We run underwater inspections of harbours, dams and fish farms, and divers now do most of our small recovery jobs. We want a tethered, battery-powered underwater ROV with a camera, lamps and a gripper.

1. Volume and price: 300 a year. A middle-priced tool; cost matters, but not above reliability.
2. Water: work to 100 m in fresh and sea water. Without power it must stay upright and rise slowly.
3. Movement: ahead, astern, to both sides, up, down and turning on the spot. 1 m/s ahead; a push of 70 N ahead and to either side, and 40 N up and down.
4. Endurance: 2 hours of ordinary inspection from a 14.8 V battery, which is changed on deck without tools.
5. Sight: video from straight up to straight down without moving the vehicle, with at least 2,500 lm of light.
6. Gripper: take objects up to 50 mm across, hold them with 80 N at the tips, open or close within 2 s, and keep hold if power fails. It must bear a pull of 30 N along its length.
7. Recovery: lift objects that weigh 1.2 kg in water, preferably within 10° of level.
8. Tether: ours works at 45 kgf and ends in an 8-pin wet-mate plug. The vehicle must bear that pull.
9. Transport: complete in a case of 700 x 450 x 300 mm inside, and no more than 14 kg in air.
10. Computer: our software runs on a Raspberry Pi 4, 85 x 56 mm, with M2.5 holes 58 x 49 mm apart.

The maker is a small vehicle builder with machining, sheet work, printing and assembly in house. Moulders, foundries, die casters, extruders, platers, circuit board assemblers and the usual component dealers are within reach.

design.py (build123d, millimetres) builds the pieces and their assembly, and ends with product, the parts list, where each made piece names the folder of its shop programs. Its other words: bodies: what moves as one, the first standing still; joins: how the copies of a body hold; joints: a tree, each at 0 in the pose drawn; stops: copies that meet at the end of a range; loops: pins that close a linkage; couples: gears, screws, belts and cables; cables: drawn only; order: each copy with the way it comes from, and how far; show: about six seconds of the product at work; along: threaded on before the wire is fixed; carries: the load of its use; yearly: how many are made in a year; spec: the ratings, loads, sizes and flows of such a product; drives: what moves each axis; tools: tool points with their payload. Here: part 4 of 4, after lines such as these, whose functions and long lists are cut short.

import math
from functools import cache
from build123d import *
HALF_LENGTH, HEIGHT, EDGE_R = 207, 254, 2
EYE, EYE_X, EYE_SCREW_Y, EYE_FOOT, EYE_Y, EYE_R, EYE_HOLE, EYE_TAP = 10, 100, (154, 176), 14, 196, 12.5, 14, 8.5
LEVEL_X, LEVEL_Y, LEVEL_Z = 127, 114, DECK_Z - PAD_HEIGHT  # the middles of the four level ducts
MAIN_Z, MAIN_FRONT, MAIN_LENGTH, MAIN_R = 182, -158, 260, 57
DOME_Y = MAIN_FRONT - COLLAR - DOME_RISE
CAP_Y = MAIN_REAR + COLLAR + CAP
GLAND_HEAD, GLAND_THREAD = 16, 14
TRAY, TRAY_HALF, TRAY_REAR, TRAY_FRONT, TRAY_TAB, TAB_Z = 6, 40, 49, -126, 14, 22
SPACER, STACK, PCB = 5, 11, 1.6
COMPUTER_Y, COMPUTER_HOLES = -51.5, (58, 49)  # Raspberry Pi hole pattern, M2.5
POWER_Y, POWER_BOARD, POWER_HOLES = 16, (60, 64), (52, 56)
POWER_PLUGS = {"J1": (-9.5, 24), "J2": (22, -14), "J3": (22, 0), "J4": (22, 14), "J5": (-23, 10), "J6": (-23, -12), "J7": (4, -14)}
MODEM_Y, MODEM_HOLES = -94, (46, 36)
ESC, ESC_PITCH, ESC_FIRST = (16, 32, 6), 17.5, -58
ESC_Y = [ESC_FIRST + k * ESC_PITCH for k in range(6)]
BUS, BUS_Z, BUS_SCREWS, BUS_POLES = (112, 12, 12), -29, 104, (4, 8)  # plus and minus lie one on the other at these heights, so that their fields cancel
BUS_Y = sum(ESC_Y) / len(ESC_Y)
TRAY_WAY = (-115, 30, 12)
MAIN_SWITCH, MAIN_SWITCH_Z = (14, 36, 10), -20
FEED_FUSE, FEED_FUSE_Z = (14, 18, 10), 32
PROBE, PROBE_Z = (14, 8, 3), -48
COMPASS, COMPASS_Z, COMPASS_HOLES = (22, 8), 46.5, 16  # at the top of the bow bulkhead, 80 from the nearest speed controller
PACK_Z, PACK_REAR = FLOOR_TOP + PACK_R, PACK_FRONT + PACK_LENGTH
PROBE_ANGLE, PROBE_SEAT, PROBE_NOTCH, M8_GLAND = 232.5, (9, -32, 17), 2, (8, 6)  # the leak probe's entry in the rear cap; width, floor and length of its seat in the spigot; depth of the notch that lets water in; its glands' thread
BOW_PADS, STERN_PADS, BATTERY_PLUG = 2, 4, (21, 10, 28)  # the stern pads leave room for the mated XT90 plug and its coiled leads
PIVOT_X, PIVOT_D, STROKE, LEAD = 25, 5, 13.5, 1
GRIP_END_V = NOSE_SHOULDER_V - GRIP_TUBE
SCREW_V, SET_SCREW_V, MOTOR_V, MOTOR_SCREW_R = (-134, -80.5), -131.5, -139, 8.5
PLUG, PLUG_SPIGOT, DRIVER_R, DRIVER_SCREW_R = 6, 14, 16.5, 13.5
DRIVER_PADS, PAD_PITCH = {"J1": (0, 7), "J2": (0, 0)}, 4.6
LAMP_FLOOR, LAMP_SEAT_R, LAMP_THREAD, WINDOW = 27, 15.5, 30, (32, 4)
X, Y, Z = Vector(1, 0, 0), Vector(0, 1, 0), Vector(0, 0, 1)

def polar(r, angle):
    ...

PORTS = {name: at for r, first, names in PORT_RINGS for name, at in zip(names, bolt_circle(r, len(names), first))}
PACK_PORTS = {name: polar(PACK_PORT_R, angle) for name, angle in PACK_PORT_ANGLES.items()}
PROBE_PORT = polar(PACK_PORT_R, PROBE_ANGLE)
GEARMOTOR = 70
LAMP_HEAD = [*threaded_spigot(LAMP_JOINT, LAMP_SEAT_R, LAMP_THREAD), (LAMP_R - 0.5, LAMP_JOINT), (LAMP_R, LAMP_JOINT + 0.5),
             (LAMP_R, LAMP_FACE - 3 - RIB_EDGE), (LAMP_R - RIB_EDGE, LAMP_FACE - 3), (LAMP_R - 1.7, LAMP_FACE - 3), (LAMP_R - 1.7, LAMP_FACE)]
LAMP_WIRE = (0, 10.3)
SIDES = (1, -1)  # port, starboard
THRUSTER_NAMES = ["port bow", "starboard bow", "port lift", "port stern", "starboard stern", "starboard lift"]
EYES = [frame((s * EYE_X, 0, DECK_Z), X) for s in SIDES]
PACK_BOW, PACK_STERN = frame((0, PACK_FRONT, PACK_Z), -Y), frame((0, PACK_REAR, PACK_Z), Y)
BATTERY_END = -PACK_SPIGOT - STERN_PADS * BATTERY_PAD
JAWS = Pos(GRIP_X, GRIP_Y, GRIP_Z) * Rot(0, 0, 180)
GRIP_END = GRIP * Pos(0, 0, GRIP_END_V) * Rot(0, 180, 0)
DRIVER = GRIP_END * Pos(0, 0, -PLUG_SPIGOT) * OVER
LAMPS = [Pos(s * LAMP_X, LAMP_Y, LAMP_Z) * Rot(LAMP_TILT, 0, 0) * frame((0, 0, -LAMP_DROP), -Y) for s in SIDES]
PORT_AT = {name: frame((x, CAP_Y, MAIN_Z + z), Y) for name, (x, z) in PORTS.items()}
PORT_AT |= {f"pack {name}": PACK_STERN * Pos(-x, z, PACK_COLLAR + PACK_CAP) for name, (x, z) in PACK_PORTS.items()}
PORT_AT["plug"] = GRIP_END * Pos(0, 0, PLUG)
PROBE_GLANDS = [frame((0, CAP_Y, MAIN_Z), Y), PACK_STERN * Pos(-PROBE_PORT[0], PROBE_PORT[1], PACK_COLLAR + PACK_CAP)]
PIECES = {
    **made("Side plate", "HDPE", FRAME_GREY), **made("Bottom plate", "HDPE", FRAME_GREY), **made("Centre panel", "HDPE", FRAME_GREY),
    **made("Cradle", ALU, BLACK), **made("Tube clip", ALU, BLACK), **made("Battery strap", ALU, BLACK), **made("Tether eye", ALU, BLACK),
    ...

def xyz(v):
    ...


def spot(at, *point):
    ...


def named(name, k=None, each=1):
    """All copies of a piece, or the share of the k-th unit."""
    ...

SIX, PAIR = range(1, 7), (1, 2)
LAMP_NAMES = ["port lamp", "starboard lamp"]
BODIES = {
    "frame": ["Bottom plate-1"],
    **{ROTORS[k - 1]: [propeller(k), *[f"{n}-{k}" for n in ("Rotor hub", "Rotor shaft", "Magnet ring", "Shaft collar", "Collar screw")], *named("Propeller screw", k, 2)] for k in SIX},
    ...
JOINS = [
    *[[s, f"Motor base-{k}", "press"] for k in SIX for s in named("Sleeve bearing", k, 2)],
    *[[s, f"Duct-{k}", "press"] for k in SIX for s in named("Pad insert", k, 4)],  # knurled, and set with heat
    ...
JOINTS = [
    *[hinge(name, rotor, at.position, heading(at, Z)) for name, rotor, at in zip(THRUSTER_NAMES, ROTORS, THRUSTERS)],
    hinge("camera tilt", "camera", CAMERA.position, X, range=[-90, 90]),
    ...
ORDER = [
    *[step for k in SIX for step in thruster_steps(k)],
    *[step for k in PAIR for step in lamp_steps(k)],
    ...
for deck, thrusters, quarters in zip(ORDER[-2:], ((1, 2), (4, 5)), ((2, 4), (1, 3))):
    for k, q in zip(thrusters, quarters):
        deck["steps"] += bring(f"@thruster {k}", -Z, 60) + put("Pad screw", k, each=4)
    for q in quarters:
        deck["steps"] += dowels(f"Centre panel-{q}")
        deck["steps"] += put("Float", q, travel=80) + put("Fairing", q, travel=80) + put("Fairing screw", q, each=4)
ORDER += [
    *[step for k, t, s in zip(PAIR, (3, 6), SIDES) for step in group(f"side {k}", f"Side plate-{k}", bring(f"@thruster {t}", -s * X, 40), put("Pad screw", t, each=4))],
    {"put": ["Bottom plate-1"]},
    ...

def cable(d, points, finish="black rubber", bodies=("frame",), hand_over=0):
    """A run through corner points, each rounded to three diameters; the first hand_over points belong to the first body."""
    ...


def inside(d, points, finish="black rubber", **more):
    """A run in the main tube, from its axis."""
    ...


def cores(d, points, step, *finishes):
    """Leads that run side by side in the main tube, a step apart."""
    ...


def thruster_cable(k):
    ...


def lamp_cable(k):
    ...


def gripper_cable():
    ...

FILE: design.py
def battery_leads(pole, side, finish):
    """6 mm2 with PTFE in the tubes; 10 mm2 in the water, where their loop lets the flange be drawn and swung aside.
    Behind the plug 200 mm of each lie coiled, so that the flange and the pads come right out before the battery is drawn and unplugged."""
    (x, z), (port_x, port_z), inner_end = PACK_PORTS[pole], PORTS[pole], spot(PORT_AT[f"pack {pole}"], 0, 0, -GLAND_THREAD)
    start = BATTERY_END + BATTERY_PLUG[2]
    first, *turns, last = COILS[pole]
    coil = [(side * 5.5, 0, 0), (side * 5.5, 0, first), *[(*polar(r, angle), rise) for r, angle, rise in turns], (-x, z, last)]
    return [
        cable(4, [*[spot(PACK_STERN, a, b, start + rise) for a, b, rise in coil], inner_end], finish),
        cable(7, [inner_end, (x, BATTERY_LOOP_Y, PACK_Z + z), (side * 3.6, BATTERY_LOOP_Y, LEVEL_Z + 12), (port_x, BATTERY_LOOP_Y, MAIN_Z + port_z), (port_x, PORT_IN, MAIN_Z + port_z)]),
        inside(4, [*from_port(pole, 9), (side * 3, SWITCH_TOP + 7, -9), (side * 3, SWITCH_TOP, -9)], finish),
    ]


def probe_cable():
    """From the battery's leak probe to its gland, between the battery leads to the middle of the port cap, and on to the flight controller."""
    (x, z), (main_end, pack_end) = PROBE_PORT, [spot(at, 0, 0, -M8_GLAND[1]) for at in PROBE_GLANDS]
    wall = [(-x, z, 2.5), (1, -24.4, 2.5), (1, -25, -12), (1, PROBE_SEAT[1] + PROBE[2], -12)]
    return [
        cable(1.2, [pack_end, *[spot(PACK_STERN, *p) for p in wall]], SIGNAL),
        cable(4.5, [pack_end, (x, PROBE_LOOP_Y, PACK_Z + z), (-3, PROBE_LOOP_Y, 110), (0, PROBE_LOOP_Y, MAIN_Z), main_end]),
        inside(1.5, [(0, CAP_Y - M8_GLAND[1], 0), (0, 98, 0), (14, 82, 11), (33, 58, 7), (40, 0, 8), *to_controller(2, 8)], SIGNAL),
    ]


def motor_lead(side, finish):
    """A loose coil, which takes up the turns of the gripper's plug as it is screwed in."""
    gap = MOTOR_V - GEARMOTOR - GRIP_END_V - PLUG_SPIGOT
    coil = [spot(DRIVER, *polar(side * 12, 90 * k), 7 + 1.1 * k) for k in range(6)]
    return cable(1.2, [spot(DRIVER, side * PAD_PITCH / 2, DRIVER_PADS["J2"][1], PCB), *coil, spot(DRIVER, -side * 9, 0, gap)], finish)


def from_port(name, straight=10):
    x, z = PORTS[name]
    return [(x, PORT_IN, z), (x, PORT_IN - straight, z)]


def plug(name, x):
    return x, POWER_Y + POWER_PLUGS[name][0], POWER_PLUGS[name][1]


def to_controller(y, z):
    return [(38, COMPUTER_Y + y, z), (STACK_TOP, COMPUTER_Y + y, z)]


PORT_IN, BATTERY_LOOP_Y, PROBE_LOOP_Y, ARCH_Z = CAP_Y - GLAND_THREAD, 195, 184, 240

# The rise from the plug to the first corner; radius, angle and rise of the next ones; the rise of the last
COILS = {"plus": [10, (24, 120, 24), (29, 50, 25), (29, -35, 41), (42, -145, 34), (18, 95, 23), 30],
         "minus": [8, (25, -50, 24), (26, -120, 34), (20, 165, 18), (48, 5, 18), (13, -85, 36), (50, -170, 39), 21]}
# Each cable's place in the stern clip, how far before the clip it bends, and the y of its loop; then how far past the waist clip it starts to rise
STERN_LOOM = {"bow": ((1.7, -3.7), 22, 177), "lift": ((-1.5, 4.5), 24, 181), "stern": ((4.3, 2.1), 20, 185), "lamp": ((-4.4, -3.6), 9, 173), "gripper": ((-5.6, 0.7), 10, 172)}
WAIST_RUN = {"bow": 31, "lamp": 71, "gripper": 47}
BOARD_TOP = TRAY / 2 + SPACER + PCB
STACK_TOP = BOARD_TOP + STACK + PCB
ESC_TOP, BUS_END, SWITCH_TOP = -TRAY / 2 - ESC[2], BUS_SCREWS / 2 - 3.5, TRAY_REAR + TRAY + MAIN_SWITCH[2]
SWITCH_Y = SWITCH_TOP - MAIN_SWITCH[2] / 2
LANE_Y, MOTOR_LANES = 68, [(10, -20, 4), (7, -32, 12), (9, -22, 13), (8, -23, 9), (10, -34, 0), (10, -27, -8)]  # straight from the port, x, z
RED, RETURN, SIGNAL = "red rubber", "black rubber", "white rubber"

# Rails:
#   14.8 V, 80 A fuse: battery, main switch, two-pole bus. The stop switch opens the main switch, and so cuts every drive.
#     The switch's four-core sense lead gives current and voltage to the flight controller, which holds the thrusters to 60 A together. Plus and minus run side by side to each speed controller.
#   14.8 V, 15 A feed fuse, 1.5 mm2: from the main switch to the power board (J1). There each branch has its own fuse: lamps (J2, J3) 2 A for 1 A each,
#     gripper (J4) 3 A for the 2.4 A that its bridge lets through, modem (J7) and converter 3 A together. A flooded lamp or gripper blows its own fuse only.
#   5 V, 3 A: the power board's converter (J5), for computer, flight controller, camera, servo and sensors.
# Thrusters 1 to 6: 9 A each, 12 A at full speed; one 30 A speed controller each, three-core 6.3 mm cable; pulses from the flight controller; no brake or encoder.
# Gripper motor: the gripper board's H-bridge; three-core 4.5 mm cable from J4. Lamps: their LED drivers; 4.5 mm cables from J2 and J3. Their 3.3 V pulses reach the power board at J6.
# The power board's plugs are keyed, and unlike where their pins are: XT30 (J1), JST XH with three pins (J2, J3) and two (J5), VH (J4), PH with three (J6) and two (J7).
# Servo, compass, depth sensor, all three leak probes: the flight controller. The battery's probe has a 4.5 mm cable of its own. Camera: the computer's USB. Tether socket: the modem, and Ethernet to the computer.
# The tether's bridle is shackled to the two eyes, so that the socket takes no pull.
CABLES = [
    *[thruster_cable(k) for k in SIX],
    *[lamp_cable(k) for k in PAIR],
    gripper_cable(),
    *battery_leads("plus", -1, RED), *battery_leads("minus", 1, RETURN),
    *probe_cable(),
    *cores(4, [(-MAIN_SWITCH[0] / 2, SWITCH_Y + 1, BUS_Z), (-23, SWITCH_Y + 1, BUS_Z), (-23, 38, BUS_Z), (-TRAY / 2 - BUS[2], BUS_Y + BUS_END - 3, BUS_Z)], 4.2 * Z, RETURN, RED),
    *[inside(2.5, [(-6, y + s * 1.3, -ESC[1] / 2), (-TRAY / 2 - pole, y + s * 1.3, BUS_Z + BUS[1] / 2)], finish) for y in ESC_Y for s, pole, finish in zip(SIDES, BUS_POLES, (RETURN, RED))],
    *[inside(3.5, [*from_port(f"thruster {k}", straight), (x, LANE_Y, z), (x, y, z), (ESC_TOP, y, z)], "blue rubber") for k, y, (straight, x, z) in zip(SIX, ESC_Y, MOTOR_LANES)],
    *[inside(1.5, [(ESC_TOP, y + 5, 14), (-16, y + 5, 14), (-16, y + 5, 46), (24, COMPUTER_Y - 12 + 6 * k, 46), (24, COMPUTER_Y - 12 + 6 * k, 27)], SIGNAL) for k, y in enumerate(ESC_Y)],
    inside(2, [(0, SWITCH_Y, MAIN_SWITCH_Z + MAIN_SWITCH[1] / 2), (0, SWITCH_Y, FEED_FUSE_Z - FEED_FUSE[1] / 2)], RED),
    *[lead for _, y, z in [plug("J1", 0)] for lead in (
        inside(2, [(FEED_FUSE[0] / 2, SWITCH_Y, FEED_FUSE_Z - 3), (18, SWITCH_Y, FEED_FUSE_Z - 3), (20, y + 2.5, z), (BOARD_TOP, y + 2.5, z)], RED),
        inside(2, [(-8, y - 2.5, BUS_Z - 6), (-8, y - 2.5, -43), (28, y - 2.5, -43), (28, y - 2.5, z), (BOARD_TOP, y - 2.5, z)]))],
    *[inside(1.5, [(BOARD_TOP, y + s, z), (18, y + s, z), (18, y + s, -47), (-14 - s, y + s, -47), (-14 - s, MODEM_Y + 21, -47), (-14 - s, MODEM_Y + 21, -8)], finish)
      for _, y, z in [plug("J7", 0)] for s, finish in ((-1, RED), (1, RETURN))],
    *[lead for j, z, pitch, finishes in (("J5", 8, 2.5, (RETURN, RED)), ("J6", -8, 2, (SIGNAL, SIGNAL, RETURN)))
      for lead in cores(1.6, [plug(j, BOARD_TOP), plug(j, 34), (34, COMPUTER_Y + 28, z), (STACK_TOP + 5, COMPUTER_Y + 28, z)], pitch * Z, *finishes)],
    *[inside(3, [*from_port(name, 8), (27, LANE_Y, POWER_PLUGS[j][1]), plug(j, 27), plug(j, BOARD_TOP)]) for name, j in (("lamp 2", "J2"), ("lamp 1", "J3"), ("gripper", "J4"))],
    *cores(1.3, [*from_port("switch"), (15, 86, 0), (4, 74, -22), (4, SWITCH_TOP, -22)], 1.8 * X, SIGNAL, RETURN),
    inside(2, [*from_port("depth"), (24, LANE_Y, 27), (32, 50, 18), *to_controller(8, 14)], SIGNAL),
    inside(2, [(MAIN_SWITCH[0] / 2, SWITCH_Y, -24), (28, SWITCH_Y, -24), (40, 0, -10), *to_controller(16, -14)], SIGNAL),
    *[inside(1.5, [(4, y, PROBE_Z), (4, y - end * 7, PROBE_Z), (22, y - end * 11, -40), (33, y - end * 19, -24), *to_controller(end * 8, -14)], SIGNAL)
      for end, y in ((1, TRAY_REAR - PROBE[2]), (-1, TRAY_FRONT + PROBE[2]))],
    inside(1.5, [(0, TRAY_FRONT + PCB + 3, COMPASS_Z), (0, TRAY_FRONT + 12, COMPASS_Z), (22, TRAY_FRONT + 24, 42), (34, COMPUTER_Y - 32, 24), *to_controller(-16, 14)], SIGNAL),
    inside(2, [*from_port("tether"), (-26, 86, 19), (-26, MODEM_Y + 21, 19), (-26, MODEM_Y + 21, 2), (-BOARD_TOP - 9, MODEM_Y + 21, 2)], "yellow rubber"),
    inside(1.9, [(15, COMPUTER_Y - 54.5, 18), (15, TRAY_WAY[0], 18), (15, *TRAY_WAY[:2]), (-17, *TRAY_WAY[:2]), (-17, MODEM_Y - 14, 14)], "blue rubber"),
    *cores(1, [(-9, DOME_Y + 17, 0), (-9, DOME_Y + 26, 0), (-9, DOME_Y + 30, 14), (20, -142, 20), (32, -112, 10), (32, COMPUTER_Y - 28, 4), (STACK_TOP + 5, COMPUTER_Y - 28, 4)], X - Z, SIGNAL, RED, RETURN),
    inside(2.5, [(16, DOME_Y - 20.8, 0), (27, DOME_Y - 20.8, 0), (27, DOME_Y + 24, 0), (16, -138, -18), (16, COMPUTER_Y - 54.5, -18)], bodies=("camera", "frame"), hand_over=4),
    motor_lead(1, RED), motor_lead(-1, RETURN),
    *[cable(1.3, [spot(GRIP_END, 0, 0, PLUG - GLAND_THREAD), spot(DRIVER, s * PAD_PITCH, DRIVER_PADS["J1"][1], 0)], finish) for s, finish in ((0, RED), (1, RETURN), (-1, SIGNAL))],
    *[cable(1.1, [spot(at, x, 3, LAMP_HEAD[0][1] - 5), spot(at, x, 3, -3), spot(at, x, LAMP_WIRE[1], -3), spot(at, x, LAMP_WIRE[1], LAMP_FLOOR + PCB)], finish, bodies=(name,))
      for at, name in zip(LAMPS, LAMP_NAMES) for x, finish in ((-0.6, RED), (0.6, RETURN))],
]


def spin(turns):
    return {name: 360 * t for name, t in zip(THRUSTER_NAMES, turns)}


product = {
    "name": "Six-thruster inspection ROV with gripper",
    "yearly": 300,
    "pieces": PIECES,
    "bodies": BODIES,
    "joins": JOINS,
    "joints": JOINTS,
    "stops": [{"joint": "grip", "at": 0, "between": ["Crosshead-1", "Buffer-2"]}, {"joint": "grip", "at": STROKE, "between": ["Drive nut-1", "Buffer-1"]}],
    "loops": [{"between": [jaw, "rod"], "type": "slot", "at": xyz(JAWS.position), "axis": xyz(Z), "along": xyz(X)} for jaw in ("fork jaw", "tine jaw")],
    "couples": [{"follows": "lead screw", "drive": "grip", "ratio": 360 / LEAD, "between": ["Lead screw-1", "Drive nut-1"]}],  # it is the screw that drives the rod
    "drives": [
        *[{"joint": name, "by": [f"Stator-{k}", f"Magnet ring-{k}"], "rated": 0.22, "peak": 0.3, "speed": 3800 * 6} for k, name in zip(SIX, THRUSTER_NAMES)],  # 30 N of thrust at 9 A, 38 N at full speed and 12 A
        {"joint": "camera tilt", "by": ["Servo-1", "Servo output-1"], "rated": 0.13, "peak": 0.2, "speed": 300},
        {"joint": "grip", "by": ["Gearmotor-1", "Gearmotor shaft-1"], "rated": 400, "peak": 690, "speed": 8.4},  # through the lead screw
    ],
    "tools": [{"on": "Fork jaw-1", "at": xyz(spot(JAWS, 0, 35, 0)), "payload_kg": 1.2}],
    "cables": CABLES,
    "order": ORDER,
    "show": [
        {"move": {**spin((0, 0, 3, 0, 0, -3)), "camera tilt": 60}, "seconds": 1.3},
        {"light": True, "seconds": 0.3},
        {"move": {**spin((4, 4, 4, 4, 4, -4)), "camera tilt": -45, "grip": STROKE}, "seconds": 1.6},
        {"move": {**spin((5, 5, 4, 5, 5, -4)), "camera tilt": 30, "grip": 0}, "seconds": 1.6},
        {"move": {**spin((2, 2, 1, 2, 2, -1)), "camera tilt": 0}, "seconds": 1.2},
    ],
    "carries": [{"on": ["Crosshead-1"], "newtons": 30, "way": xyz(-Y)}],  # the gripper's rated pull
    "spec": {
        "grams": 12000,
        "size": [None, None, HEIGHT],
        "loads": [{"on": eye, "newtons": 220, "way": xyz(Y), "at": xyz(spot(at, EYE_Y + EYE_HOLE / 2, -EYE_R, 0))} for eye, at in zip(named("Tether eye"), EYES)],  # the tether works at 45 kgf
        "volts": 14.8,
        "run_hours": 2,
        "work": [{"drive": "grip", "by": "motor", "out": "fork jaw", "travel": 28, "newtons": 8400, "rated": 690}],  # each jaw gets half of the rod's force: 97 N at the tips
    },
}
